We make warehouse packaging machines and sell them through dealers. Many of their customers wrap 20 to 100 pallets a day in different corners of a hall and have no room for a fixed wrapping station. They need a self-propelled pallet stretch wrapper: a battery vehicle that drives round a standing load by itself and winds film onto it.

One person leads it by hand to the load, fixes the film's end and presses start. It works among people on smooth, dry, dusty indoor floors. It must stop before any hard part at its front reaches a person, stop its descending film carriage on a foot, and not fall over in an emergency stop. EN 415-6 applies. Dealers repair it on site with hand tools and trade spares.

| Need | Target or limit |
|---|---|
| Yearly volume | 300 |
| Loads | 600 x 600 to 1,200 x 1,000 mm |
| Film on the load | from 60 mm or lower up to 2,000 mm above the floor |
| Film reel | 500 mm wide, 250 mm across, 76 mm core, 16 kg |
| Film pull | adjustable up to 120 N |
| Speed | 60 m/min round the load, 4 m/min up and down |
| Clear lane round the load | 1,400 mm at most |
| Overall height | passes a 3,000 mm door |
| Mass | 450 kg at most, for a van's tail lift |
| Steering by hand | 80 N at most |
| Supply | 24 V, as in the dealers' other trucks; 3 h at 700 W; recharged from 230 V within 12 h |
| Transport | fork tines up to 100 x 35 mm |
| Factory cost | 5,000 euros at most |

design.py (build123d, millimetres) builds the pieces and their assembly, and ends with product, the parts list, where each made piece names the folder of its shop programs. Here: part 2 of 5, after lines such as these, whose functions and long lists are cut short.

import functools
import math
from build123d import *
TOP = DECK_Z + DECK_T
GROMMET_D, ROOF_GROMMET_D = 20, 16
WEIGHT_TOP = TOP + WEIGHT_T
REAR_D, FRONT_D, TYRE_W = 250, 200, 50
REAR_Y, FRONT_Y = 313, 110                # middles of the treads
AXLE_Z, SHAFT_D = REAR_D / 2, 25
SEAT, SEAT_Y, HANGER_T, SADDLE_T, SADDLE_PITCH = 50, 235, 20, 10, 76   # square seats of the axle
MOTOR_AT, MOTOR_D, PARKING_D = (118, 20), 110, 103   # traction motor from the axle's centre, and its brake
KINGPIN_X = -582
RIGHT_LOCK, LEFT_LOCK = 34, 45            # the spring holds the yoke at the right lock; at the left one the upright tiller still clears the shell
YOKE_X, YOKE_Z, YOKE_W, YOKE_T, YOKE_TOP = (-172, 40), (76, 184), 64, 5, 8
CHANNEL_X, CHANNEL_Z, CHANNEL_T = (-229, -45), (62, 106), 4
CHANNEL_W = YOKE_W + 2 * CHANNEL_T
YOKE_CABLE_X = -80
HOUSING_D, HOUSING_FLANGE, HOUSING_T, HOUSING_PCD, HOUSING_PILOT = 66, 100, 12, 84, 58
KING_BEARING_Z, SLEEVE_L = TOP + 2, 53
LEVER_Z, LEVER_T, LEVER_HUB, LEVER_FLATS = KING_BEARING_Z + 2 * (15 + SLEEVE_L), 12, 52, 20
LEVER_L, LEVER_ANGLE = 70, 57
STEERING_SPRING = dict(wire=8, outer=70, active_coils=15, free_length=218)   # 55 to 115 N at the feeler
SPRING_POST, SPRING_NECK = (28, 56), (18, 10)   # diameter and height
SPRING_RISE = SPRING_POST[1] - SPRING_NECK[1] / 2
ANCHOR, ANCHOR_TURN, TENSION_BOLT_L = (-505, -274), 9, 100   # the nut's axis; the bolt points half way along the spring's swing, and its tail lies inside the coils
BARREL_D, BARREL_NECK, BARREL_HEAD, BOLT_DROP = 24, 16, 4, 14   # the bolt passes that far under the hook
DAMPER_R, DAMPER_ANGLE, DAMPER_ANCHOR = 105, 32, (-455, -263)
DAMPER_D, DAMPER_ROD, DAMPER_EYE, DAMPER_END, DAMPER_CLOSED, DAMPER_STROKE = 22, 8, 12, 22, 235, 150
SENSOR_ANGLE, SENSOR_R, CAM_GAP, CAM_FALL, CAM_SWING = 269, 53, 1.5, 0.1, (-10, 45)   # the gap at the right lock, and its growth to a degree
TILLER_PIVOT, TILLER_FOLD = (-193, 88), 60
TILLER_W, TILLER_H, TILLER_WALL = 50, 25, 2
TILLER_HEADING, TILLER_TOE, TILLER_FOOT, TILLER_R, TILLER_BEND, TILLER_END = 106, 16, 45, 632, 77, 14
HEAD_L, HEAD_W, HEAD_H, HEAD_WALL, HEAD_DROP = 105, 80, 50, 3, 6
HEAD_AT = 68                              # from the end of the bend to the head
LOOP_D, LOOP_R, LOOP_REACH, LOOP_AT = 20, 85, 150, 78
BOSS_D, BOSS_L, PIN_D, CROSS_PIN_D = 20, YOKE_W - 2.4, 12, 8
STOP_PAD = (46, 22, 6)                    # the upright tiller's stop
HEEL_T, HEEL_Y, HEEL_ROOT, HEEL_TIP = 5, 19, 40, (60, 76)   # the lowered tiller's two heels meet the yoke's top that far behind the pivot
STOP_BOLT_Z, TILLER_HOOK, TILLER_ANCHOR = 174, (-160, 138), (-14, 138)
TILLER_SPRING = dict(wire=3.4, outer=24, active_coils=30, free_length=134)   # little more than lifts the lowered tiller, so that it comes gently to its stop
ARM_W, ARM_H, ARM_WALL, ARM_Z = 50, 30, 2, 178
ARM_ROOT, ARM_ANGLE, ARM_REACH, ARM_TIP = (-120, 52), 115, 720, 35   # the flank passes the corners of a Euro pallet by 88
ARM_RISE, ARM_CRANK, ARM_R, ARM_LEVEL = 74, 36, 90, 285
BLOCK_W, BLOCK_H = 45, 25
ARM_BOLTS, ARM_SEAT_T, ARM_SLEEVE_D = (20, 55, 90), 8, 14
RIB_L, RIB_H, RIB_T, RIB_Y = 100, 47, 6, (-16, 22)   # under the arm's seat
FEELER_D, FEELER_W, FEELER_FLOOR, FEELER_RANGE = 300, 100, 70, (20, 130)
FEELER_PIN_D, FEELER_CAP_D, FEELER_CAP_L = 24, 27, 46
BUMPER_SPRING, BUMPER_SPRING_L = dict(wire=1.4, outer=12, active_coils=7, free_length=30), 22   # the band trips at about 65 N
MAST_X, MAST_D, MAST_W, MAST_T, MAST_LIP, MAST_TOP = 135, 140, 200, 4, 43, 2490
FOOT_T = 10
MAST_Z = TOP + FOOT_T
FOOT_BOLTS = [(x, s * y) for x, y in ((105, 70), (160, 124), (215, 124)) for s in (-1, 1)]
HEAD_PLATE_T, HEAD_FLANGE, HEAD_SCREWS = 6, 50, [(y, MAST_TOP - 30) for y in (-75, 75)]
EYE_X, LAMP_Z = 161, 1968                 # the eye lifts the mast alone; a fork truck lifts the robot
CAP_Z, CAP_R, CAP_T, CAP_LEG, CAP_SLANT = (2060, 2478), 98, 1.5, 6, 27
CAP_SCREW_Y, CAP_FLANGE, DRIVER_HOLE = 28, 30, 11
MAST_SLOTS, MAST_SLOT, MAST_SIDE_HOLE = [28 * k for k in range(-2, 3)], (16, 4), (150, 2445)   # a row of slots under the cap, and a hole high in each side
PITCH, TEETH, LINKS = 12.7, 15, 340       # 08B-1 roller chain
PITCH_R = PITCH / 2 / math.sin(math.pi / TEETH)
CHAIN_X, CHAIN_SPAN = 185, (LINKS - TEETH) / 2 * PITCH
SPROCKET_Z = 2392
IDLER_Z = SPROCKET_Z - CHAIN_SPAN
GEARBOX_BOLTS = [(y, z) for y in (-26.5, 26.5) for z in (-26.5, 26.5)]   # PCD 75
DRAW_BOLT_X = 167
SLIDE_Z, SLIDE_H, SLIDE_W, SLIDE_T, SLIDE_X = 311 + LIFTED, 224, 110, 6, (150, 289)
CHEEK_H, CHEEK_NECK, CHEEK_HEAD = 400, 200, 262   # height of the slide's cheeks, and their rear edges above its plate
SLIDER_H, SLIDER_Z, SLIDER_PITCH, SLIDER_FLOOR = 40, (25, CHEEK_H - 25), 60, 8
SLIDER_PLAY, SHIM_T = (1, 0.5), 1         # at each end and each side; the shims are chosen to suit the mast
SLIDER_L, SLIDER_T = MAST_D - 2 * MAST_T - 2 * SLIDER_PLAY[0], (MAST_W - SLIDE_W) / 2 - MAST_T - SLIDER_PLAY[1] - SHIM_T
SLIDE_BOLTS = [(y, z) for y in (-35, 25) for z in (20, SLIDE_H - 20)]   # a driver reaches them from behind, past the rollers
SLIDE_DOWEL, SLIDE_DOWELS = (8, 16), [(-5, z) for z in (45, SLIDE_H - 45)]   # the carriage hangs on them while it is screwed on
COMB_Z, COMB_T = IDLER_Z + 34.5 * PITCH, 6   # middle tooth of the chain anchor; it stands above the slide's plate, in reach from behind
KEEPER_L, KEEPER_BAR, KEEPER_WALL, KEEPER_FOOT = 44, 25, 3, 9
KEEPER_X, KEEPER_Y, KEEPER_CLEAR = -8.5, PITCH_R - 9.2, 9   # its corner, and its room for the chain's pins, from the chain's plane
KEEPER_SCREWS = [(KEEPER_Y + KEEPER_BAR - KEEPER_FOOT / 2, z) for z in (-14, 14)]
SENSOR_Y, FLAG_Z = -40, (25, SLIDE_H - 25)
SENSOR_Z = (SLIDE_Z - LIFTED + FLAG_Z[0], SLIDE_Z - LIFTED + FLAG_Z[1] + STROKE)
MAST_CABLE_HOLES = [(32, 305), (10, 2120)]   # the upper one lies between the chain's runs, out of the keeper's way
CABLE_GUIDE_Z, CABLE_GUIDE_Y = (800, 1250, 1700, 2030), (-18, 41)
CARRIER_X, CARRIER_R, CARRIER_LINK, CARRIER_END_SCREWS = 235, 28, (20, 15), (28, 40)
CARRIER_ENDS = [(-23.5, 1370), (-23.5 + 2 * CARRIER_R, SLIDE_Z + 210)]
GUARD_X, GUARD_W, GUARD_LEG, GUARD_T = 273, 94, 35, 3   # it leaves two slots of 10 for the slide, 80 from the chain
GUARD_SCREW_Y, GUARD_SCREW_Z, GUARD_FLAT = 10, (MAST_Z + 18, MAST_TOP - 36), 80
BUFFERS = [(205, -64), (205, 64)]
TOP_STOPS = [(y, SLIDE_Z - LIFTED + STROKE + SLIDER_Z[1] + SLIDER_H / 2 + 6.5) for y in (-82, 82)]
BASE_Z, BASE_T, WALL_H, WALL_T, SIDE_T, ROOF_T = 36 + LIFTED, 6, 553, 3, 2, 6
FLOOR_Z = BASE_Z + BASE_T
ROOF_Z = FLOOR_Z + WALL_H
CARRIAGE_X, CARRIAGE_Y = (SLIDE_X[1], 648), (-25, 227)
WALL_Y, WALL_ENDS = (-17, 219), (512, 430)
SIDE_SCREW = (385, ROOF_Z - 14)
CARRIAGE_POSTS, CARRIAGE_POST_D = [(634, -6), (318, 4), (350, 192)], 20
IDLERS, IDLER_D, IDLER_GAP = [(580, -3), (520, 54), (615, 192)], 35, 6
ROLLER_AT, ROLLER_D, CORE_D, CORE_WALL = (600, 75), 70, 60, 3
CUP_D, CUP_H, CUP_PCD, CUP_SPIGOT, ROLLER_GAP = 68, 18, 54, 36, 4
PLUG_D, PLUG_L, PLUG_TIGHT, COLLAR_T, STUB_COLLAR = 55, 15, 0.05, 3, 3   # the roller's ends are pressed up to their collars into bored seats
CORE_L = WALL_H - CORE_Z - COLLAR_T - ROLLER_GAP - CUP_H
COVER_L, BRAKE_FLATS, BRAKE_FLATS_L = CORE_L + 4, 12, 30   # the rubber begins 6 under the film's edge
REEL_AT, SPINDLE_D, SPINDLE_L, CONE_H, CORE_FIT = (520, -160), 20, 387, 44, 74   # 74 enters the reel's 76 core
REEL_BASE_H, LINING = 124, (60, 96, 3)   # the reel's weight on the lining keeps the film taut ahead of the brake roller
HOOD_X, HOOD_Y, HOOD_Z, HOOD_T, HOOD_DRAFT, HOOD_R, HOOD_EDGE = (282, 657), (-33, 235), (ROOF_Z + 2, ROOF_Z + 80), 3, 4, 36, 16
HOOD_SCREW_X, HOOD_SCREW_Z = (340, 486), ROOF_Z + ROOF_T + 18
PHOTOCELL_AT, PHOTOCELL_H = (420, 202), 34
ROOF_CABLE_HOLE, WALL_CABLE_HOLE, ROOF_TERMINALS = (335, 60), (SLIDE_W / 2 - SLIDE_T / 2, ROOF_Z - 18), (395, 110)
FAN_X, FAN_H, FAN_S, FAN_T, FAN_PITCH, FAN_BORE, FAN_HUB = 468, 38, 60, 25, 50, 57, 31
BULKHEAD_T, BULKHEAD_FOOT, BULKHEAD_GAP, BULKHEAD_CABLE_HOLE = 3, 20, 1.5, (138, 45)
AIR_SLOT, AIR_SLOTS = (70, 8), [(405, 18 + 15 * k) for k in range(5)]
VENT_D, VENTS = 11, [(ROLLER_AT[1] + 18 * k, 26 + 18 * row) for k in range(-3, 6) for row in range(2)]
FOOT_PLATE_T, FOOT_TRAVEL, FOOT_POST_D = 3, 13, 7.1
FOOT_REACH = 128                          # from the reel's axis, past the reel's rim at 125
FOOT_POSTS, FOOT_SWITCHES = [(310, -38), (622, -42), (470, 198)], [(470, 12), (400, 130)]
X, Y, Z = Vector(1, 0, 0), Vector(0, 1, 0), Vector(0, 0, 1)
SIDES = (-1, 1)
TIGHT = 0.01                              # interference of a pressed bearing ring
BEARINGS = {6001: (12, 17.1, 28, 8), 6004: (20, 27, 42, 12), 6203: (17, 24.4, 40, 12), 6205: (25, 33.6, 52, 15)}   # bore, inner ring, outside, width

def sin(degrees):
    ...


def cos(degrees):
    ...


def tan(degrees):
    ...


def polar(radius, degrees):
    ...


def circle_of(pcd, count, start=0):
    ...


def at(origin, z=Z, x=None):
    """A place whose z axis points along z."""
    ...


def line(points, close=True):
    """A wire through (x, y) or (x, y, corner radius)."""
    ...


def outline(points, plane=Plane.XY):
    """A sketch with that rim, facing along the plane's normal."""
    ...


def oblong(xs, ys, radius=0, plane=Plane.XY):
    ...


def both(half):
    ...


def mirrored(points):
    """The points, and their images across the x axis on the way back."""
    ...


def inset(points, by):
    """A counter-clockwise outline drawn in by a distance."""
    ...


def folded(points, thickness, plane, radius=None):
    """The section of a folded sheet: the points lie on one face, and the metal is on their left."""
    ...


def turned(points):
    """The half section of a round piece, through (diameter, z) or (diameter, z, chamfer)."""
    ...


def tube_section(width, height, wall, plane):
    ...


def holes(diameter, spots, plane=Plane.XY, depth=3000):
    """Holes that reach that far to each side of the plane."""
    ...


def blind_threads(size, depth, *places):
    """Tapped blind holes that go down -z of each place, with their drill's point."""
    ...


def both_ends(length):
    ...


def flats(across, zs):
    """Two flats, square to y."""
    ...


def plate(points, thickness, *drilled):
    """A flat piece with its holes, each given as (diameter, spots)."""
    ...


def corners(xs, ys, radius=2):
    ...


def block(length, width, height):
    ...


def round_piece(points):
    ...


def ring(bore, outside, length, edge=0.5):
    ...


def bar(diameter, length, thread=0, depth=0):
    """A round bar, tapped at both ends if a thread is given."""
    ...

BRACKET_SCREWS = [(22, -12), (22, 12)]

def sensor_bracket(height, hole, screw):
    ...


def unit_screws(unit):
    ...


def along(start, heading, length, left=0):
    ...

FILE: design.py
# ---------------------------------------------------------------- steering, tiller and feeler

def make_kingpin():
    foot = YOKE_Z[1]
    seat, top = KING_BEARING_Z - foot, LEVER_Z + LEVER_T - 0.4 - foot
    with BuildPart() as part:
        revolve(turned([(0, 0), (34, 0, 0.5), (34, YOKE_TOP), (40, YOKE_TOP), (40, seat - 8, 1), (32, seat - 8), (32, seat), (25, seat), (25, top, 0.5), (0, top)]), Axis.Z)   # 6205 seats
        blind_threads(10, 24, at((0, 0, top)))
        flats(LEVER_FLATS, (LEVER_Z - 0.3 - foot, top))
    return part.part


def make_kingpin_housing():
    low, high = KING_BEARING_Z + 15 - TOP, KING_BEARING_Z + 15 + SLEEVE_L - TOP
    seat = 52 - TIGHT
    with BuildPart() as part:
        revolve(turned([(seat, -3, 0.5), (HOUSING_PILOT, -3, 0.5), (HOUSING_PILOT, 0), (HOUSING_FLANGE, 0, 0.5), (HOUSING_FLANGE, HOUSING_T, 0.5), (HOUSING_D, HOUSING_T), (HOUSING_D, high + 15, 1),
                        (seat, high + 15, 0.5), (seat, high), (45, high), (45, low), (seat, low)]), Axis.Z)   # 6205 seats
        holes(9, circle_of(HOUSING_PCD, 4, 45))
    return part.part


def make_kingpin_sleeve():
    return ring(25.1, 32, SLEEVE_L)


def make_steering_lever():
    """One arm carries the posts of the spring and the damper, and the tail is the corner sensor's cam."""
    root, tip = LEVER_HUB / 2 - 2, DAMPER_R + 16
    arm = [(0, -root), (tip, -14, 12), (tip, 14, 12), (*polar(LEVER_L + 15, LEVER_ANGLE - DAMPER_ANGLE + 14), 20), (0, root)]
    cam = [polar(SENSOR_R - CAM_GAP - CAM_FALL * swing, SENSOR_ANGLE - swing) for swing in (CAM_SWING[0], sum(CAM_SWING) / 2, CAM_SWING[1])]
    with BuildPart() as part:
        with BuildSketch():
            with BuildLine():
                ThreePointArc(*cam)
                Polyline(cam[2], (0, 0), cam[0])
            make_face()
            Circle(LEVER_HUB / 2)
            add(Rot(0, 0, DAMPER_ANGLE) * outline(arm))
            with BuildSketch(mode=Mode.SUBTRACT):
                Circle(12.6)
                Rectangle(30, LEVER_FLATS + 0.2, mode=Mode.INTERSECT)
        extrude(amount=LEVER_T)
        holes(10, [polar(LEVER_L, LEVER_ANGLE)])
        holes(8, [polar(DAMPER_R, DAMPER_ANGLE)])
    return part.part


def make_yoke_side():
    return plate(corners(YOKE_X, YOKE_Z, 0), YOKE_T, (25.2, [(0, FRONT_D / 2)]), (CROSS_PIN_D + 0.2, [TILLER_ANCHOR]))


def make_yoke_top():
    return plate(corners(YOKE_X, both(YOKE_W / 2)), YOKE_TOP, (34.2, [(0, 0)]), (12, [(YOKE_CABLE_X, 0)]))


def make_yoke_front():
    return plate(corners(both(YOKE_W / 2 - YOKE_T), (-11, YOKE_Z[1] - STOP_BOLT_Z), 0), 8, (8, [(0, 0)]))


def make_tiller_bracket():
    half = CHANNEL_W / 2
    with BuildPart() as part:
        extrude(folded([(-half, CHANNEL_Z[1]), (-half, CHANNEL_Z[0]), (half, CHANNEL_Z[0]), (half, CHANNEL_Z[1])], CHANNEL_T, Plane.YZ.offset(CHANNEL_X[0])), CHANNEL_X[1] - CHANNEL_X[0])
        holes(PIN_D + 0.1, [TILLER_PIVOT], Plane.XZ)
    return part.part


def make_cross_pin():
    return bar(CROSS_PIN_D, YOKE_W)


AXLE_SHOULDER, HUB_W = FRONT_Y - TYRE_W / 2, TYRE_W


def make_front_axle():
    end = AXLE_SHOULDER + HUB_W - 0.5
    with BuildPart() as part:
        revolve(turned([(0, -end), (20, -end, 0.5), (20, -AXLE_SHOULDER), (25, -AXLE_SHOULDER), (25, AXLE_SHOULDER), (20, AXLE_SHOULDER), (20, end, 0.5), (0, end)]), Axis.Z)   # 6004 seats
        blind_threads(8, 20, at((0, 0, end)), at((0, 0, -end), -Z))
    return part.part


def make_wheel_spacer():
    return ring(20.1, 25, HUB_W - 24)


BEND_START = along(TILLER_PIVOT, TILLER_HEADING, TILLER_FOOT)
BEND_CENTRE = along(BEND_START, TILLER_HEADING, 0, -TILLER_R)
GRIP_HEADING = TILLER_HEADING - TILLER_BEND
BEND_END = along(BEND_CENTRE, GRIP_HEADING, 0, TILLER_R)
GRIP = Plane((BEND_END[0], 0, BEND_END[1]), x_dir=(cos(GRIP_HEADING), 0, sin(GRIP_HEADING)), z_dir=(-sin(GRIP_HEADING), 0, cos(GRIP_HEADING)))
LEAD_HOLE = along(TILLER_PIVOT, TILLER_HEADING, 26, -TILLER_H / 2)
LEAD_SEAT = Plane((LEAD_HOLE[0], 0, LEAD_HOLE[1]), z_dir=(sin(TILLER_HEADING), 0, -cos(TILLER_HEADING)))


def tiller_back(z):
    """The x of the tiller's rear face."""
    return BEND_CENTRE[0] - math.sqrt((TILLER_R - TILLER_H / 2) ** 2 - (z - BEND_CENTRE[1]) ** 2)


def make_tiller():
    toe = along(TILLER_PIVOT, TILLER_HEADING, -TILLER_TOE)
    knee = along(BEND_START, TILLER_HEADING, TILLER_R * tan(TILLER_BEND / 2))
    path = Plane.XZ * line([toe, (*knee, TILLER_R), along(BEND_END, GRIP_HEADING, HEAD_AT + TILLER_END)], close=False)
    with BuildPart() as part:
        sweep(tube_section(TILLER_W, TILLER_H, TILLER_WALL, Plane((toe[0], 0, toe[1]), x_dir=Y, z_dir=path % 0)), path)
        holes(BOSS_D + 0.2, [TILLER_PIVOT], Plane.XZ)
        holes(10, [(0, 0)], LEAD_SEAT, 5)
    return part.part


def make_tiller_heel():
    root = [along(TILLER_PIVOT, TILLER_HEADING, length, -TILLER_H / 2) for length in (HEEL_ROOT, -TILLER_TOE)]
    rear, front = (along(TILLER_PIVOT, -TILLER_FOLD, x, YOKE_Z[1] - TILLER_PIVOT[1]) for x in HEEL_TIP[::-1])
    return plate([*root, (*rear, 2), (*front, 2)], HEEL_T)


def make_tiller_boss():
    return ring(14, BOSS_D, BOSS_L)


def make_tiller_pin():
    return bar(PIN_D, CHANNEL_W, 6, 14)


def make_tiller_lug():
    x, z = TILLER_HOOK
    return plate([(tiller_back(z - 12), z - 12), (x + 5, z - 12, 6), (x + 5, z + 12, 6), (tiller_back(z + 12), z + 12)], 4, (8, [(x - 4, z)]))


PAD_ENDS = [Vector(tiller_back(z), 0, z) for z in (STOP_BOLT_Z - STOP_PAD[1] / 2, STOP_BOLT_Z + STOP_PAD[1] / 2)]
PAD_SEAT = Plane(sum(PAD_ENDS, Vector()) / 2, x_dir=Y, z_dir=Y.cross(PAD_ENDS[1] - PAD_ENDS[0]))


def make_stop_pad():
    """It spreads the stop bolt's push over both walls of the tiller."""
    return block(*STOP_PAD)


def make_grip_head():
    with BuildPart() as part:
        extrude(tube_section(HEAD_W, HEAD_H, HEAD_WALL, Plane.XY), HEAD_L)
        holes(4.5, [(x, HEAD_L - 8) for x in both(20)], Plane.XZ.offset(HEAD_H / 2), 5)
    return part.part


def make_grip_collar():
    with BuildPart() as part:
        extrude(oblong(both(HEAD_W / 2), both(HEAD_H / 2), 2 * HEAD_WALL), 3)
        extrude(oblong(both(TILLER_W / 2 + 0.2), (HEAD_DROP - TILLER_H / 2 - 0.3, HEAD_DROP + TILLER_H / 2), 2 * TILLER_WALL), 3, mode=Mode.SUBTRACT)
    return part.part


GRIP_BUTTONS = [(x, 0) for x in both(17)]


def make_grip_cap():
    wide, high = HEAD_W / 2 - HEAD_WALL - 0.3, HEAD_H / 2 - HEAD_WALL - 0.3
    with BuildPart() as part:
        extrude(oblong(both(HEAD_W / 2), both(HEAD_H / 2), 2 * HEAD_WALL), 3)
        extrude(oblong(both(wide), both(high), HEAD_WALL), -15)
        extrude(oblong(both(wide - 3), (-high + 9, high - 3), 2), -15, mode=Mode.SUBTRACT)
        holes(16.2, GRIP_BUTTONS)   # 16 mm push buttons
        holes(2.8, [(x, -8) for x in both(20)], Plane.XZ.offset(high), 10)
    return part.part


def make_grip_loop():
    path = line([(-LOOP_R, TILLER_W / 2), (-LOOP_R, LOOP_REACH, LOOP_R), (LOOP_R, LOOP_REACH, LOOP_R), (LOOP_R, HEAD_W / 2)], close=False)
    start = Plane(path @ 0, z_dir=path % 0)
    with BuildPart() as part:
        sweep(Face(Wire.make_circle(LOOP_D / 2, start), [Wire.make_circle(LOOP_D / 2 - 2, start)]), path)
    return part.part


ARM = Pos(*ARM_ROOT, ARM_Z) * Rot(0, 0, ARM_ANGLE)   # x runs along the feeler arm
ARM_KINKS = (ARM_REACH - ARM_LEVEL - ARM_RISE / tan(ARM_CRANK), ARM_REACH - ARM_LEVEL)


def make_feeler_arm():
    path = Plane.XZ * line([(0, 0), (ARM_KINKS[0], 0, ARM_R), (ARM_KINKS[1], ARM_RISE, ARM_R), (ARM_REACH + ARM_TIP, ARM_RISE)], close=False)
    with BuildPart() as part:
        sweep(tube_section(ARM_W, ARM_H, ARM_WALL, Plane.YZ), path)
        holes(9, [(x, 0) for x in ARM_BOLTS])
        holes(ARM_SLEEVE_D + 0.2, [(x, 0) for x in ARM_BOLTS], Plane.XY.offset(ARM_H / 2), 5)
        holes(FEELER_PIN_D + 0.5, [(ARM_REACH, 0)])
    return part.part


def make_arm_sleeve():
    """It keeps a bolt from crushing the arm."""
    return ring(9, ARM_SLEEVE_D, ARM_H - ARM_WALL, 0)


def on_yoke(y):
    """Where a line along the arm meets the yoke's side."""
    return (YOKE_W / 2 - ARM_ROOT[1] - y * cos(ARM_ANGLE)) / sin(ARM_ANGLE), y


def make_seat_rib():
    return plate([(0, 0), (0, -RIB_H), (8, -RIB_H, 4), (RIB_L, -6, 3), (RIB_L, 0)], RIB_T)


def make_arm_seat():
    edge = [on_yoke(y) for y in both(ARM_W / 2)]
    end = ARM_BOLTS[-1] + 18
    return plate([edge[0], (end, -ARM_W / 2, 4), (end, ARM_W / 2, 4), edge[1]], ARM_SEAT_T, (8, [(x, 0) for x in ARM_BOLTS]))


def make_feeler_block():
    """It fills the end of the arm, guides the feeler pin and takes the clamp screw."""
    with BuildPart() as part:
        extrude(oblong(both(BLOCK_W / 2), both(BLOCK_H / 2), 2, Plane.YZ), ARM_TIP, both=True)
        holes(FEELER_PIN_D + 0.1, [(0, 0)])
        holes(10, [(0, 0)], Plane.YZ.offset(ARM_TIP), ARM_TIP)
    return part.part


HUB_Z = FEELER_FLOOR + (FEELER_W - HUB_W) / 2                       # underside of the feeler's hub
PIN_COLLAR = ARM_Z + ARM_RISE - ARM_H / 2 - (FEELER_RANGE[1] - FEELER_FLOOR) - HUB_Z
PIN_TOP = ARM_Z + ARM_RISE + ARM_H / 2 + FEELER_FLOOR - FEELER_RANGE[0] - HUB_Z


def make_feeler_pin():
    with BuildPart() as part:
        revolve(turned([(0, 0.5), (20, 0.5, 0.5), (20, HUB_W), (26, HUB_W), (26, HUB_W + 3), (30, HUB_W + 3), (30, PIN_COLLAR), (FEELER_PIN_D, PIN_COLLAR), (FEELER_PIN_D, PIN_TOP, 0.5), (0, PIN_TOP)]), Axis.Z)   # 6004 seats
        blind_threads(8, 20, at((0, 0, PIN_TOP)), at((0, 0, 0.5), -Z))
    return part.part


def make_feeler_cap():
    return round_piece([(9, 0), (FEELER_CAP_D, 0, 0.3), (FEELER_CAP_D, FEELER_CAP_L, 2), (14, FEELER_CAP_L), (14, FEELER_CAP_L - 10), (9, FEELER_CAP_L - 10)])


# ---------------------------------------------------------------- mast and lift

def make_mast():
    half, height = MAST_W / 2, MAST_TOP - MAST_Z
    web = Plane((0, 0, -MAST_Z), x_dir=Y, z_dir=X)
    with BuildPart() as part:
        extrude(folded([(MAST_D, half - MAST_LIP), (MAST_D, half), (0, half), (0, -half), (MAST_D, -half), (MAST_D, MAST_LIP - half)], MAST_T, Plane.XY), height)
        holes(36, [(0, SPROCKET_Z)], web, 10)
        holes(6.6, [(y, SPROCKET_Z + z) for y, z in GEARBOX_BOLTS], web, 10)
        holes(5.5, [(y, z) for y in both(CAP_SCREW_Y) for z in CAP_SCREW_Z], web, 10)
        holes(16.5, [(0, LAMP_Z)], web, 10)
        holes(9, TOP_STOPS, web, 10)
        holes(12.5, [(SENSOR_Y, z) for z in SENSOR_Z], web, 10)   # M12 sensors
        holes(GROMMET_D + 5, MAST_CABLE_HOLES, web, 10)
        extrude(oblong(both(5.5), (IDLER_Z - 18, IDLER_Z + 18), 5.5, web), MAST_T, mode=Mode.SUBTRACT)
        holes(6.6, HEAD_SCREWS, web, 10)
        for y in MAST_SLOTS:
            extrude(oblong([y + end for end in both(MAST_SLOT[0] / 2)], (CAP_Z[0] - MAST_SLOT[1], CAP_Z[0]), 1, web), MAST_T, mode=Mode.SUBTRACT)
        holes(6, [(MAST_SIDE_HOLE[0] - MAST_X, MAST_SIDE_HOLE[1] - MAST_Z)], Plane.XZ)
    return part.part


CAP_SCREW_Z = (CAP_Z[0] + CAP_FLANGE - 8, CAP_Z[1] - CAP_FLANGE + 6)


def make_mast_foot():
    rim = mirrored([(85, 145, 10), (233, 145, 10), (245, MAST_W / 2 + 2, 3), (MAST_X + MAST_D + 5, MAST_W / 2 + 2, 3)])
    return plate(rim, FOOT_T, (11, FOOT_BOLTS), (9, [(DRAW_BOLT_X, 0)]), (8, BUFFERS))


def make_mast_head():
    """Its front flange lies on the mast's web, and its rear flange takes the chain guard."""
    front, rear = MAST_X + MAST_T, GUARD_X - GUARD_T
    with BuildPart() as part:
        extrude(folded([(rear, -HEAD_FLANGE), (rear, 0), (front, 0), (front, -HEAD_FLANGE)], HEAD_PLATE_T, Plane.XZ), MAST_W / 2 - 2 * MAST_T - 1, both=True)
        holes(10.5, [(EYE_X, 0)])
        holes(6, [(y, z - MAST_TOP) for y, z in HEAD_SCREWS], Plane.YZ.offset(front), 10)
        holes(6, [(y, GUARD_SCREW_Z[1] - MAST_TOP) for y in both(GUARD_SCREW_Y)], Plane.YZ.offset(rear), 10)
        holes(DRIVER_HOLE, [(y, CAP_SCREW_Z[1] - MAST_TOP) for y in both(CAP_SCREW_Y)], Plane.YZ)
    return part.part


def cap_rim(radius):
    reach = CAP_LEG + radius
    return [(0, radius), (-reach, radius, radius), (-reach, -radius, radius), (0, -radius)]


def make_mast_cap():
    with BuildPart(mode=Mode.PRIVATE) as form:
        extrude(outline(cap_rim(CAP_R)), CAP_Z[1] - CAP_Z[0])
        split(bisect_by=Plane((0, 0, 0), z_dir=(sin(CAP_SLANT), 0, cos(CAP_SLANT))))
    with BuildPart() as part:
        add(Solid.thicken(Shell(form.faces().filter_by(lambda face: abs(face.normal_at().Z) < 0.1 and face.normal_at().X < 0.5)), -CAP_T))
    return part.part


def make_cap_top():
    with BuildPart() as part:
        extrude(folded([(0, -CAP_FLANGE - 2), (0, 0), (-CAP_R - CAP_LEG, 0)], 3, Plane.XZ), CAP_R, both=True)
        extrude(outline(cap_rim(CAP_R - CAP_T)), 50, both=True, mode=Mode.INTERSECT)
        for s in SIDES:   # the flange is narrower than the cap
            extrude(oblong((-CAP_LEG - 2, 1), (s * 60, s * 110)), 50, both=True, mode=Mode.SUBTRACT)
        holes(6.4, [(y, CAP_SCREW_Z[1] - CAP_Z[1]) for y in both(CAP_SCREW_Y)], Plane.YZ, 5)   # M5 clinch nuts
    return part.part


def make_cap_floor():
    """It slopes up from the mast's front, and closes the cap from below."""
    slope = Plane((0, 0, 0), x_dir=(cos(CAP_SLANT), 0, -sin(CAP_SLANT)), z_dir=(sin(CAP_SLANT), 0, cos(CAP_SLANT)))
    radius = CAP_R - CAP_T - 1
    with BuildPart() as part:
        extrude(folded([(-120, 120 * tan(CAP_SLANT)), (0, 0), (0, CAP_FLANGE + 4)], 2, Plane.XZ), radius, both=True)
        with BuildSketch(slope):
            with Locations((-(CAP_LEG - 1) / cos(CAP_SLANT), 0)):
                Ellipse(radius / cos(CAP_SLANT), radius)
            Rectangle(30, 2 * radius + 2, align=(Align.MIN, Align.CENTER))
            add(oblong((-19, 0), both(radius + 1)))
        extrude(amount=60, both=True, mode=Mode.INTERSECT)
        holes(6.4, [(y, CAP_SCREW_Z[0] - CAP_Z[0]) for y in both(CAP_SCREW_Y)], Plane.YZ, 3)   # M5 clinch nuts
    return part.part


def make_chain_guard():
    half, tips = GUARD_W / 2, GUARD_X - GUARD_LEG
    with BuildPart() as part:
        extrude(folded([(tips, -half), (GUARD_X, -half), (GUARD_X, half), (tips, half)], GUARD_T, Plane.XY), MAST_TOP - MAST_Z)
        for s in SIDES:   # the legs end under the mast head
            extrude(oblong((tips - 1, GUARD_X + 1), (s * GUARD_FLAT / 2, s * GUARD_W), plane=Plane.XY.offset(MAST_TOP - HEAD_FLANGE - 2 - MAST_Z)), 60, mode=Mode.SUBTRACT)
        holes(6.6, [(y, z - MAST_Z) for y in both(GUARD_SCREW_Y) for z in GUARD_SCREW_Z], Plane.YZ)
        holes(DRIVER_HOLE, [(y, CAP_SCREW_Z[1] - MAST_Z) for y in both(CAP_SCREW_Y)], Plane.YZ)   # the cap comes off with the guard in place
    return part.part


def make_guard_lug():
    return plate(corners(both(GUARD_FLAT / 2), (0, 30), 0), 6, (6, [(y, GUARD_SCREW_Z[0] - MAST_Z) for y in both(GUARD_SCREW_Y)]))


def make_cable_guide():
    """It keeps the leads on the mast's web, clear of chain and slide."""
    low, high = CABLE_GUIDE_Y
    with BuildPart() as part:
        extrude(outline([(0, low - 5), (24, low - 5, 6), (24, high + 5, 6), (0, high + 5)]), 3)
        extrude(oblong((6, 18), CABLE_GUIDE_Y, 4), 3, mode=Mode.SUBTRACT)
    return part.part


def make_cable_arm():
    """It reaches between the chain's runs, and its folded tip carries the energy chain's fixed end."""
    y, z = CARRIER_ENDS[0]
    with BuildPart() as part:
        extrude(folded([(CARRIER_X, y - 10), (CARRIER_X, y + 15.5), (MAST_X + MAST_T, y + 15.5)], 4, Plane.XY.offset(z + 8)), 40)
        holes(4, [(y, z + up) for up in CARRIER_END_SCREWS], Plane.YZ)
    return part.part


def make_cable_tab():
    y, z = CARRIER_ENDS[1]
    return plate([(y - 10, z - 10, 6), (SLIDE_W / 2 - SLIDE_T, z - 30), (SLIDE_W / 2 - SLIDE_T, z + 48, 3), (y - 10, z + 48, 3)], 4, (4, [(y, z + up) for up in CARRIER_END_SCREWS]))


def make_idler_stud():
    seat = CHAIN_X - 6 - MAST_X - MAST_T
    with BuildPart() as part:
        revolve(turned([(0, 0), (28, 0, 0.5), (28, seat - 3, 0.5), (23, seat - 3), (23, seat), (17, seat), (17, seat + 11.5, 0.5), (0, seat + 11.5)]), Axis.Z)   # 6203 seat
        blind_threads(10, 16, at((0, 0, 0), -Z))
        blind_threads(6, 12, at((0, 0, seat + 11.5)))
        flats(24, (seat - 21, seat - 3))
        holes(8, [(0, DRAW_BOLT_X - MAST_X - MAST_T)], Plane.XZ)   # the draw bolt pulls it down from under the deck
    return part.part


SLIDER_X = [MAST_X + MAST_D / 2 + x for x in both(SLIDER_PITCH / 2)]


def make_slide_plate():
    return plate(corners(both(SLIDE_W / 2), (0, SLIDE_H), 0), SLIDE_T, (6, SLIDE_BOLTS), (SLIDE_DOWEL[0], SLIDE_DOWELS))


def make_slide_cheek():
    front, rear, head = SLIDE_X[0], SLIDE_X[1] - SLIDE_T, SLIDER_Z[1] - 25
    rim = [(front, 0), (rear, 0), (rear, SLIDE_H), (CHEEK_NECK, SLIDE_H, 15), (CHEEK_NECK, head, 15), (CHEEK_HEAD, head, 3), (CHEEK_HEAD, CHEEK_H, 3), (front, CHEEK_H, 3)]
    return plate(rim, SLIDE_T, (6, [(x, z) for x in SLIDER_X for z in SLIDER_Z]))


def make_slider():
    with BuildPart() as part:
        extrude(oblong(both(SLIDER_L / 2), both(SLIDER_H / 2), 3), SLIDER_T)
        chamfer(part.edges().group_by(Axis.Z)[-1], 3 - 0.5)
        with Locations(Plane.XY.offset(SLIDER_T)), GridLocations(SLIDER_PITCH, 1, 2, 1):
            CounterBoreHole(3.3, 10, SLIDER_T - SLIDER_FLOOR)
    return part.part


def make_slider_shim():
    return plate(corners(both(SLIDER_PITCH / 2 + 15), both(SLIDER_H / 2)), SHIM_T, (6.6, [(x, 0) for x in both(SLIDER_PITCH / 2)]))


def make_sensing_plate():
    return plate(corners((-SLIDE_W / 2 + SLIDE_T, SENSOR_Y + 9), both(15), 0), 4)


def make_chain_anchor():
    """Three teeth reach between the chain's rollers."""
    root, back = PITCH_R + 4.5, SLIDE_W / 2 - SLIDE_T
    teeth = [p for k in (1, 0, -1) for p in ((root, k * PITCH + 2, 4), (PITCH_R - 5, k * PITCH + 2, 1), (PITCH_R - 5, k * PITCH - 2, 1), (root, k * PITCH - 2, 4))]
    return plate([(back, -24), (back, 24), (root, 24), *teeth, (root, -24)], COMB_T, (5, KEEPER_SCREWS))


def make_chain_keeper():
    """Its foot is screwed to the anchor from behind, and its lip reaches round the chain and keeps it on the teeth."""
    lip, foot = KEEPER_Y + KEEPER_WALL, KEEPER_Y + KEEPER_BAR - KEEPER_FOOT
    with BuildPart() as part:
        with BuildSketch():
            add(oblong((KEEPER_X, KEEPER_X + KEEPER_BAR), (KEEPER_Y, KEEPER_Y + KEEPER_BAR)))
            add(oblong((KEEPER_X, COMB_T / 2), (lip, KEEPER_Y + KEEPER_BAR)), mode=Mode.SUBTRACT)
            add(oblong((KEEPER_X, KEEPER_CLEAR), (lip, foot)), mode=Mode.SUBTRACT)
        extrude(amount=KEEPER_L / 2, both=True)
        holes(5.3, KEEPER_SCREWS, Plane.YZ)
    return part.part


# ---------------------------------------------------------------- film carriage

CUP_SCREWS = [(ROLLER_AT[0] + x, ROLLER_AT[1] + y) for x, y in circle_of(CUP_PCD, 3)]
PHOTOCELL = Pos(*PHOTOCELL_AT, ROOF_Z + ROOF_T) * Rot(0, 0, -90)   # its bracket; it looks to the right, at the load
ROOF_UNIT = (*ROOF_TERMINALS, 60, 24, 18, 5)
FAN_SCREWS = [(y, z) for y in both(FAN_PITCH / 2) for z in both(FAN_PITCH / 2)]
FAN_FOOT_SCREWS = [(FAN_X - 12, sum(CARRIAGE_Y) / 2 + y) for y in both(80)]

def base_rim():
    (x0, x1), (y0, y1), (x, y) = CARRIAGE_X, CARRIAGE_Y, REEL_AT
    return [(x0, -SLIDE_W / 2 - 3, 4), (x - 70, -SLIDE_W / 2 - 3, 20), (x - 52, y - 56, 50), (x + 42, y - 56, 50), (x1, y0, 30), (x1, y1, 30), (x0, y1, 6)]


def make_carriage_base():
    return plate(base_rim(), BASE_T, (11, [REEL_AT]), (9, CARRIAGE_POSTS), (8.2, [ROLLER_AT]), (6.6, IDLERS), (8.5, FOOT_POSTS), (12, FOOT_SWITCHES))


def make_foot_plate():
    """It covers the reel's rim from below, and the screw heads under the base pass through it as it lifts."""
    (x0, x1), y1, notch = CARRIAGE_X, CARRIAGE_Y[1], -SLIDE_W / 2 - 3
    left, low, radius = REEL_AT[0] - FOOT_REACH, REEL_AT[1] - FOOT_REACH, FOOT_REACH - 8
    rim = [(x0, notch, 4), (left, notch, 20), (left, low, radius), (x1, low, radius), (x1, y1, 30), (x0, y1, 6)]
    return plate(rim, FOOT_PLATE_T, (22, [REEL_AT]), (17, [ROLLER_AT, *CARRIAGE_POSTS]), (14, IDLERS), (FOOT_POST_D, FOOT_POSTS))


def make_reel_lining():
    return ring(*LINING, 0)


def make_carriage_roof():
    """Thick aluminium, which spreads the brake's heat."""
    photocell = [tuple((PHOTOCELL * Pos(spot)).position)[:2] for spot in BRACKET_SCREWS]
    with BuildPart() as part:
        extrude(oblong(CARRIAGE_X, CARRIAGE_Y, 28), ROOF_T)
        for size, spots in ((9, CARRIAGE_POSTS), (6.6, IDLERS), (5.5, CUP_SCREWS), (CUP_SPIGOT + 0.4, [ROLLER_AT]), (ROOF_GROMMET_D, [ROOF_CABLE_HOLE]), (4, [*photocell, *unit_screws(ROOF_UNIT), *FAN_FOOT_SCREWS])):
            holes(size, spots)
        with BuildSketch(), Locations(*AIR_SLOTS):
            SlotOverall(*AIR_SLOT)
        extrude(amount=ROOF_T, mode=Mode.SUBTRACT)
    return part.part


def make_fan_bracket():
    """A bulkhead right across the hood, so that the fan draws only fresh air."""
    inside, knee = HOOD_T + BULKHEAD_GAP, 10
    top = HOOD_Z[1] - inside - ROOF_Z - ROOF_T
    low, high = ([HOOD_Y[s > 0] - s * (inside + (ROOF_Z + ROOF_T + z - HOOD_Z[0]) * tan(HOOD_DRAFT)) for s in SIDES] for z in (knee, top))
    rim = [(low[0], 0), (low[1], 0), (low[1], knee), (high[1], top, HOOD_EDGE - inside), (high[0], top, HOOD_EDGE - inside), (low[0], knee)]
    with BuildPart() as part:
        extrude(folded([(-BULKHEAD_FOOT, 0), (BULKHEAD_T, 0), (BULKHEAD_T, top)], BULKHEAD_T, Plane.XZ, 4), HOOD_Y[1], both=True)
        extrude(outline(rim, Plane.YZ), BULKHEAD_FOOT, both=True, mode=Mode.INTERSECT)
        holes(FAN_BORE - 1, [(ROLLER_AT[1], FAN_H)], Plane.YZ)
        holes(4.5, [(ROLLER_AT[1] + y, FAN_H + z) for y, z in FAN_SCREWS], Plane.YZ)
        holes(12, [BULKHEAD_CABLE_HOLE], Plane.YZ)
        holes(4.5, [(x - FAN_X, y) for x, y in FAN_FOOT_SCREWS])
    return part.part


def make_carriage_wall():
    front = Plane((CARRIAGE_X[0], 0, -FLOOR_Z), x_dir=Y, z_dir=X)
    with BuildPart() as part:
        extrude(folded([(WALL_ENDS[1], WALL_Y[1]), (CARRIAGE_X[0], WALL_Y[1]), (CARRIAGE_X[0], -SLIDE_W / 2)], WALL_T, Plane.XY), WALL_H)
        holes(6.6, [(y, SLIDE_Z + z) for y, z in SLIDE_BOLTS], front, 10)
        holes(SLIDE_DOWEL[0] + 0.3, [(y, SLIDE_Z + z) for y, z in SLIDE_DOWELS], front, 10)
        holes(12, [WALL_CABLE_HOLE], front, 10)
    return part.part


def make_carriage_side():
    return plate(corners((CARRIAGE_X[0] + WALL_T, WALL_ENDS[0]), (0, WALL_H), 0), SIDE_T, (6, [(SIDE_SCREW[0], SIDE_SCREW[1] - FLOOR_Z)]))


def make_side_lug():
    x, z = SIDE_SCREW
    return plate([(x - 15, z - 12, 6), (x + 15, z - 12, 6), (x + 15, ROOF_Z), (x - 15, ROOF_Z)], ROOF_T, (5, [SIDE_SCREW]))


def make_carriage_post():
    return bar(CARRIAGE_POST_D, WALL_H, 8, 20)


def make_idler_axle():
    journal, seat = 11.98, IDLER_GAP + 8.1   # sliding 6001 seats
    with BuildPart() as part:
        revolve(turned([(0, 0), (journal, 0, 0.5), (journal, seat), (15, seat), (15, WALL_H - seat), (journal, WALL_H - seat), (journal, WALL_H, 0.5), (0, WALL_H)]), Axis.Z)
        blind_threads(6, 14, *both_ends(WALL_H))
    return part.part


def make_idler_spacer():
    return ring(12.1, 16, IDLER_GAP - 0.1, 0.3)


def make_idler_roller():
    length, seat = WALL_H - 2 * IDLER_GAP, 28 - TIGHT
    return round_piece([(seat, 0, 0.3), (IDLER_D, 0, 0.5), (IDLER_D, length, 0.5), (seat, length, 0.3), (seat, length - 8), (25, length - 8), (25, 8), (seat, 8)])   # 6001 seats


def make_bearing_cup():
    """Its spigot passes the roof and centres the brake; the 6203's outer ring floats in it, 2 off the floor."""
    seat, spigot = 40.03, CUP_SPIGOT - 0.05
    with BuildPart() as part:
        revolve(turned([(28, -ROOF_T - 2), (spigot, -ROOF_T - 2, 0.5), (spigot, 0), (CUP_D, 0, 0.5), (CUP_D, CUP_H, 0.5), (seat, CUP_H, 0.5), (seat, CUP_H - 14), (28, CUP_H - 14)]), Axis.Z)
        with Locations(Plane.XY.offset(CUP_H)), Locations(*circle_of(CUP_PCD, 3)):
            CounterBoreHole(2.75, 5, 5.5)
    return part.part


def make_roller_stub():
    journal, seat = 16.98, STUB_COLLAR + 12   # sliding 6203 seat
    with BuildPart() as part:
        revolve(turned([(0, 0), (23, 0, 0.5), (23, STUB_COLLAR), (journal, STUB_COLLAR), (journal, seat + 7, 1), (0, seat + 7)]), Axis.Z)
        blind_threads(8, 13, at((0, 0, 0), -Z))
    return part.part


def make_roller_core():
    bore, depth = CORE_D - 2 * CORE_WALL, PLUG_L + 1
    return round_piece([(PLUG_D, 0, 0.5), (CORE_D, 0, 0.3), (CORE_D, CORE_L, 0.3), (PLUG_D, CORE_L, 0.5), (PLUG_D, CORE_L - depth), (bore, CORE_L - depth), (bore, depth), (PLUG_D, depth)])


def make_roller_cover():
    return ring(CORE_D, ROLLER_D, COVER_L, 0)


def roller_end():
    """A plug for the roller's tube, up to the outside of its collar."""
    plug = PLUG_D + PLUG_TIGHT
    return [(plug, -PLUG_L, 1), (plug, 0), (CORE_D, 0), (CORE_D, COLLAR_T, 0.5)]


def make_roller_foot():
    """The lower 6203 lies inside it, so that the rubber reaches down past the film's edge."""
    seat = 40 - TIGHT
    return round_piece([(34, -PLUG_L), *roller_end(), (seat, COLLAR_T, 0.5), (seat, COLLAR_T - 12), (34, COLLAR_T - 12)])


def make_roller_head():
    """It carries the upper 6203, and its flats drive the film brake."""
    journal, seat = 17 + TIGHT, COLLAR_T + ROLLER_GAP
    neck = seat + CUP_H + ROOF_T + 10
    with BuildPart() as part:
        revolve(turned([(0, -PLUG_L), *roller_end(), (23, COLLAR_T), (23, seat), (journal, seat), (journal, seat + 13), (16, seat + 14), (16, neck), (14.95, neck),
                        (14.95, neck + BRAKE_FLATS_L, 0.5), (0, neck + BRAKE_FLATS_L)]), Axis.Z)
        flats(BRAKE_FLATS, (neck, neck + BRAKE_FLATS_L))
    return part.part


def make_reel_spindle():
    top = SPINDLE_L + CONE_H + 0.4
    with BuildPart() as part:
        revolve(turned([(0, 0), (SPINDLE_D, 0, 0.5), (SPINDLE_D, SPINDLE_L), (14, SPINDLE_L), (14, top, 0.5), (0, top)]), Axis.Z)
        blind_threads(10, 24, at((0, 0, 0), -Z))
        blind_threads(6, 14, at((0, 0, top)))
    return part.part


def make_reel_base():
    bore = SPINDLE_D + 0.3
    return round_piece([(bore, 0, 0.5), (110, 0, 1), (110, 7, 1), (CORE_FIT, 7), (CORE_FIT, 68), (64, 88), (46, 102), (28, 102), (28, REEL_BASE_H, 1), (bore, REEL_BASE_H, 0.5)])


def make_reel_cone():
    return round_piece([(14.3, 0, 0.5), (CORE_FIT, 0, 1), (CORE_FIT, 8), (62, 28), (40, CONE_H), (14.3, CONE_H, 0.5)])


@functools.cache
def hood_body(wall, below):
    """The hood's outer face, drawn in by wall, and running on below its rim."""
    by = wall / cos(HOOD_DRAFT) - below * tan(HOOD_DRAFT)
    with BuildPart() as part:
        extrude(outline(inset(corners(HOOD_X, HOOD_Y, HOOD_R), by), Plane.XY.offset(-below)), HOOD_Z[1] - HOOD_Z[0] - wall + below, taper=HOOD_DRAFT)
        fillet(part.edges().group_by(Axis.Z)[-1], HOOD_EDGE - wall)
    return part.part


def hood_seat(s, x):
    """The hood's outer face at one of its screws."""
    rise = HOOD_SCREW_Z - HOOD_Z[0]
    return Plane((x, HOOD_Y[s > 0] - s * rise * tan(HOOD_DRAFT), rise), x_dir=-s * X, z_dir=(0, s * cos(HOOD_DRAFT), sin(HOOD_DRAFT)))


def make_hood():
    with BuildPart() as part:
        add(hood_body(0, 0))
        add(hood_body(HOOD_T, 1), mode=Mode.SUBTRACT)
        for s in SIDES:
            for x in HOOD_SCREW_X:
                holes(6, [(0, 0)], hood_seat(s, x), 8)
        holes(20, [(PHOTOCELL_AT[0], ROOF_Z + ROOF_T + PHOTOCELL_H - HOOD_Z[0])], Plane.XZ.offset(-HOOD_Y[1]), 12)
        holes(VENT_D, VENTS, Plane.YZ.offset(HOOD_X[1]), 12)
    return part.part


TAB_RISE = HOOD_SCREW_Z - ROOF_Z - ROOF_T - HOOD_T * sin(HOOD_DRAFT)


def make_hood_tab():
    with BuildPart() as part:
        extrude(folded([(28 * tan(HOOD_DRAFT), 28), (0, 0), (24, 0)], 3, Plane.YZ), 12, both=True)
        holes(6.4, [(0, 0)], Plane((0, TAB_RISE * tan(HOOD_DRAFT), TAB_RISE), z_dir=(0, -cos(HOOD_DRAFT), sin(HOOD_DRAFT))), 5)   # M5 clinch nut
    return part.part


def make_photocell_bracket():
    return sensor_bracket(PHOTOCELL_H, 18.5, 4)


# ---------------------------------------------------------------- standard parts

CAP_HEADS = {3: (5.5, 2.5), 4: (7, 3), 5: (8.5, 4), 6: (10, 5), 8: (13, 6), 10: (16, 8)}      # head diameter, key
BUTTON_HEADS = {3: (5.7, 1.65, 2), 4: (7.6, 2.2, 2.5), 5: (9.5, 2.75, 3), 6: (10.5, 3.3, 4), 8: (14, 4.4, 5), 10: (17.5, 5.5, 6)}   # diameter, height, key
HEXAGONS = {4: (7, 2.8, 3.2), 5: (8, 3.5, 4.7), 6: (10, 4, 5.2), 8: (13, 5.3, 6.8), 10: (16, 6.4, 8.4), 12: (18, 7.5, 10.8)}   # across flats, head, nut


def hexagon(across, z=0):
    return outline(circle_of(across / cos(30), 6), Plane.XY.offset(z))


@functools.cache
def cap_screw(size, length):
    head, key = CAP_HEADS[size]
    with BuildPart() as part:
        revolve(turned([(0, -length), (size, -length, 0.4), (size, 0), (head, 0), (head, size, size / 10), (0, size)]), Axis.Z)
        extrude(hexagon(key, size), -size / 2, mode=Mode.SUBTRACT)
    return part.part


@functools.cache
def button_screw(size, length):
    head, height, key = BUTTON_HEADS[size]
    with BuildPart() as part:
        revolve(turned([(0, -length), (size, -length, 0.4), (size, 0), (head, 0), (head, 0.15 * height), (0.85 * head, 0.55 * height), (0.45 * head, height), (0, height)]), Axis.Z)
        extrude(hexagon(key, height), -0.6 * height, mode=Mode.SUBTRACT)
    return part.part


@functools.cache
def hex_bolt(size, length):
    across, height, _ = HEXAGONS[size]
    with BuildPart() as part:
        revolve(turned([(0, -length), (size, -length, 0.6), (size, 0), (0, 0)]), Axis.Z)
        extrude(hexagon(across), height)
    return part.part


@functools.cache
def tapping_screw():
    return round_piece([(0, -13), (0.7, -13), (3.5, -10.2), (3.5, 0), (6.6, 0), (6.6, 2.9, 1), (0, 2.9)])


@functools.cache
def set_screw(size, length):
    with BuildPart() as part:
        revolve(turned([(0, -length), (size, -length, 0.6), (size, 0), (0, 0)]), Axis.Z)
        extrude(hexagon(size / 2), -size / 2, mode=Mode.SUBTRACT)
    return part.part


@functools.cache
def nut(size, across=0, height=0):
    with BuildPart() as part:
        extrude(hexagon(across or HEXAGONS[size][0]), height or HEXAGONS[size][2])
        holes(size, [(0, 0)])
    return part.part


@functools.cache
def lock_nut(size):
    across, height = HEXAGONS[size][0], {4: 5, 5: 6.2, 6: 7}[size]
    with BuildPart() as part:
        extrude(hexagon(across), HEXAGONS[size][2])
        extrude(Face(Wire.make_circle(0.45 * across)), height)
        holes(size, [(0, 0)])
    return part.part


@functools.cache
def washer(bore, outside, thickness):
    return ring(bore, outside, thickness, 0)


@functools.cache
def inner_ring(number):
    bore, race, _, width = BEARINGS[number]
    return round_piece([(bore, 0, 0.5), (race, 0), (race, width), (bore, width, 0.5)])


@functools.cache
def outer_ring(number):
    _, race, outside, width = BEARINGS[number]
    land = outside - 0.3 * (outside - race) * 1.5
    return round_piece([(race + 0.1, 0.3), (land, 0.3), (land, 0), (outside, 0, 0.5), (outside, width, 0.5), (land, width), (land, width - 0.3), (race + 0.1, width - 0.3)])


@functools.cache
def grommet(hole, panel):
    return round_piece([(hole - 5, 2), (hole + 5, 2, 1), (hole + 5, 0), (hole, 0), (hole, -panel), (hole + 2, -panel), (hole - 1, -panel - 3), (hole - 5, -panel - 3)])


@functools.cache
def clinch_nut(size):
    shank, body, height = {5: (6.4, 8.7, 2)}[size]
    return round_piece([(size, -0.9), (shank, -0.9), (shank, 0), (body, 0), (body, height), (size, height)])


CLIP_T = 1.2


def clip_eye(cable):
    """The middle of a P-clip's eye, seen from its screw."""
    return Vector(0, cable / 2 + 8, cable / 2 + CLIP_T)


@functools.cache
def cable_clip(cable, screw):
    eye = Plane(clip_eye(cable), x_dir=Y, z_dir=X)
    with BuildPart() as part:
        extrude(oblong(both(7), (-7, eye.origin.Y)), CLIP_T)
        extrude(Face(Wire.make_circle(cable / 2 + CLIP_T - 0.1, eye)), 7, both=True)
        holes(cable, [(0, 0)], eye)
        holes(screw + 0.3, [(0, 0)])
    return part.part


@functools.cache
def dowel(diameter, length):
    return round_piece([(0, 0), (diameter, 0, diameter / 10), (diameter, length, diameter / 10), (0, length)])


def flanged_bush(bore, flange, length):
    outside = bore + 2.04
    return round_piece([(bore + 0.05, 1), (flange, 1), (flange, 0), (outside, 0), (outside, 1 - length, 0.5), (bore + 0.05, 1 - length)])


def key_shape(width, height, length, plane=Plane.XY):
    with BuildPart() as part:
        extrude(oblong(both(length / 2), both(width / 2), width / 2, plane), height)
    return part.part


def make_lifting_eye():
    with BuildPart() as part:
        revolve(turned([(0, -17), (10, -17, 0.6), (10, 0), (25, 0), (25, 5), (18, 8), (0, 8)]), Axis.Z)
        with Locations(Location((0, 0, 22.6), (90, 0, 0))):
            Torus(17.5, 4.9)
    return part.part


def make_buffer():
    return round_piece([(0, -10), (8, -10), (8, 0), (40, 0), (40, 35, 3), (0, 35)])


def coil(spring, length):
    return ring(spring["outer"] - 2 * spring["wire"], spring["outer"], length, 0)


LEVER_PIN, DAMPER_PIN = (Vector(KINGPIN_X, 0, WEIGHT_TOP) + Vector(*polar(radius, angle - RIGHT_LOCK)) for radius, angle in ((LEVER_L, LEVER_ANGLE), (DAMPER_R, DAMPER_ANGLE)))
BARREL_AT = Vector(*ANCHOR, WEIGHT_TOP + SPRING_RISE)
PULL = (BARREL_AT - Z * SPRING_RISE - LEVER_PIN).normalized()
SPRING_ENDS = [LEVER_PIN + Z * SPRING_RISE + PULL * SPRING_POST[0] / 2, BARREL_AT - PULL * BARREL_D / 2]
DAMPER_POSTS = [DAMPER_PIN, Vector(*DAMPER_ANCHOR, WEIGHT_TOP)]
TILLER_SPRING_X = (TILLER_HOOK[0] + 5, TILLER_ANCHOR[0] - CROSS_PIN_D / 2)


def make_steering_spring():
    return coil(STEERING_SPRING, (SPRING_ENDS[1] - SPRING_ENDS[0]).length)


def make_tiller_spring():
    return coil(TILLER_SPRING, TILLER_SPRING_X[1] - TILLER_SPRING_X[0])


def make_bumper_spring():
    return coil(BUMPER_SPRING, BUMPER_SPRING_L)


# ---------------------------------------------------------------- bought units

def wheel_rim(diameter):
    return diameter - 44


def tyre(diameter):
    rim, half = wheel_rim(diameter) / 2, TYRE_W / 2
    with BuildPart() as part:
        revolve(outline([(rim, -half), (diameter / 2, -half, 10), (diameter / 2, half, 10), (rim, half)], Plane.XZ), Axis.Z)
    return part.part


def dished(diameter, hub, outer):
    """A wheel centre's two faces, from the hub over the rim and back; the dished one looks toward +z."""
    rim, half = wheel_rim(diameter), TYRE_W / 2
    return [(hub, outer, 1), (hub + 8, 8), (0.62 * rim, 8), (0.68 * rim, 13), (rim - 22, 13), (rim - 10, half), (rim, half), (rim, -half), (rim - 10, -half), (rim - 14, 0), (hub + 6, 0), (hub, -half, 1)]


REAR_HUB = 18                             # outer face of a rear hub, from the middle of the tread


def make_rear_wheel():
    with BuildPart() as part:
        revolve(turned([(SHAFT_D, REAR_HUB), *dished(REAR_D, 52, REAR_HUB), (SHAFT_D, -TYRE_W / 2, 0.5)]), Axis.Z)
        extrude(oblong((0, SHAFT_D / 2 + 3.3), both(4)), 30, both=True, mode=Mode.SUBTRACT)   # DIN 6885 keyway
    return part.part


def hub_bore():
    half, seat = HUB_W / 2, 42 - TIGHT
    return [(seat, -half, 0.5), (seat, 12 - half), (36, 12 - half), (36, half - 12), (seat, half - 12), (seat, half, 0.5)]


def make_front_wheel():
    return round_piece([*dished(FRONT_D, 54, HUB_W / 2), *hub_bore()])


FEELER_RIM = 126


def make_feeler_rim():
    half, wide = HUB_W / 2, FEELER_W / 2 - 10
    return round_piece([(50, half, 0.5), (50, 2), (96, 2), (104, wide - 8), (FEELER_RIM - 4, wide), (FEELER_RIM, wide), (FEELER_RIM, wide - 4), (108, wide - 11),
                        (108, 11 - wide), (FEELER_RIM, 4 - wide), (FEELER_RIM, -wide), (FEELER_RIM - 4, -wide), (104, 8 - wide), (96, -2), (50, -2), (50, -half, 0.5), *hub_bore()])


def make_feeler_tyre():
    outer, half, wide = FEELER_D / 2, FEELER_W / 2, FEELER_W / 2 - 10
    carcass = mirrored([(54, wide - 11), (FEELER_RIM / 2, wide - 4), (FEELER_RIM / 2, wide), (88, half, 40), (outer, half, 42)])
    air = mirrored([(62, 24, 4), (90, half - 8, 30), (outer - 10, half - 8, 32)])
    with BuildPart() as part:
        revolve(outline(carcass, Plane.XZ), Axis.Z)
        for lean in (-62, -32, 0, 32, 62):   # block tread: rows of grooves, staggered
            x, z = polar(42, lean)
            crown = Pos(outer - 42 + x, 0, z + math.copysign(8, lean) * bool(lean)) * Rot(0, -lean, 0)
            with Locations(*(Rot(0, 0, 12 * k + 6 * (abs(lean) == 32)) * crown for k in range(30))):
                Box(8, 7, 17, mode=Mode.SUBTRACT)
        revolve(outline(air, Plane.XZ), Axis.Z, mode=Mode.SUBTRACT)
    return part.part


TUBE_END = REAR_Y - TYRE_W / 2 - 8
MOTOR_Y = (45, 215, 260)                  # gear case, end of the motor, end of its brake


def make_axle_case():
    """Differential and 1:30 gears; z runs along the axle, to the left."""
    with BuildPart() as part:
        with BuildSketch():
            Circle(72)
            with Locations(MOTOR_AT):
                Circle(MOTOR_D / 2 + 4)
            add(Rot(0, 0, math.degrees(math.atan2(MOTOR_AT[1], MOTOR_AT[0]))) * oblong((0, 120), both(56)))
        extrude(amount=MOTOR_Y[0], both=True)
        revolve(turned([(0, -TUBE_END), (46, -TUBE_END, 1), (46, -110), (76, -MOTOR_Y[0]), (76, MOTOR_Y[0]), (46, 110), (46, TUBE_END, 1), (0, TUBE_END)]), Axis.Z)
        with Locations(*((0, 0, s * SEAT_Y) for s in SIDES)):
            Box(SEAT, SEAT, 40)
        for s in SIDES:
            extrude(Face(Wire.make_circle(15.05, Plane.XY.offset(s * 20))), s * TUBE_END, mode=Mode.SUBTRACT)
    return part.part


def make_traction_motor():
    length = MOTOR_Y[1] - MOTOR_Y[0]
    return round_piece([(0, 0), (MOTOR_D, 0), (MOTOR_D, 14), (MOTOR_D - 6, 14), (MOTOR_D - 6, length - 30), (MOTOR_D, length - 30), (MOTOR_D, length, 3), (0, length)])


def make_parking_brake():
    with BuildPart() as part:
        revolve(turned([(0, 0), (PARKING_D, 0), (PARKING_D, MOTOR_Y[2] - MOTOR_Y[1], 3), (0, MOTOR_Y[2] - MOTOR_Y[1])]), Axis.Z)
        with Locations((0, -52, 30)):
            Box(12, 40, 5)   # hand release
    return part.part


def make_half_shaft():
    shoulder, end = REAR_Y - TYRE_W / 2, REAR_Y + REAR_HUB - 0.5
    with BuildPart() as part:
        revolve(turned([(0, 20.1), (30, 20.1), (30, TUBE_END + 0.1), (36, TUBE_END + 0.1), (36, shoulder), (SHAFT_D, shoulder), (SHAFT_D, end, 0.5), (0, end)]), Axis.Z)
        add(key_shape(8, 7, 32, Plane((SHAFT_D / 2 - 4, 0, shoulder + 21), x_dir=Z, z_dir=X)), mode=Mode.SUBTRACT)
        blind_threads(8, 22, at((0, 0, end)))
    return part.part


DAMPER_MOUTH = DAMPER_CLOSED - DAMPER_END
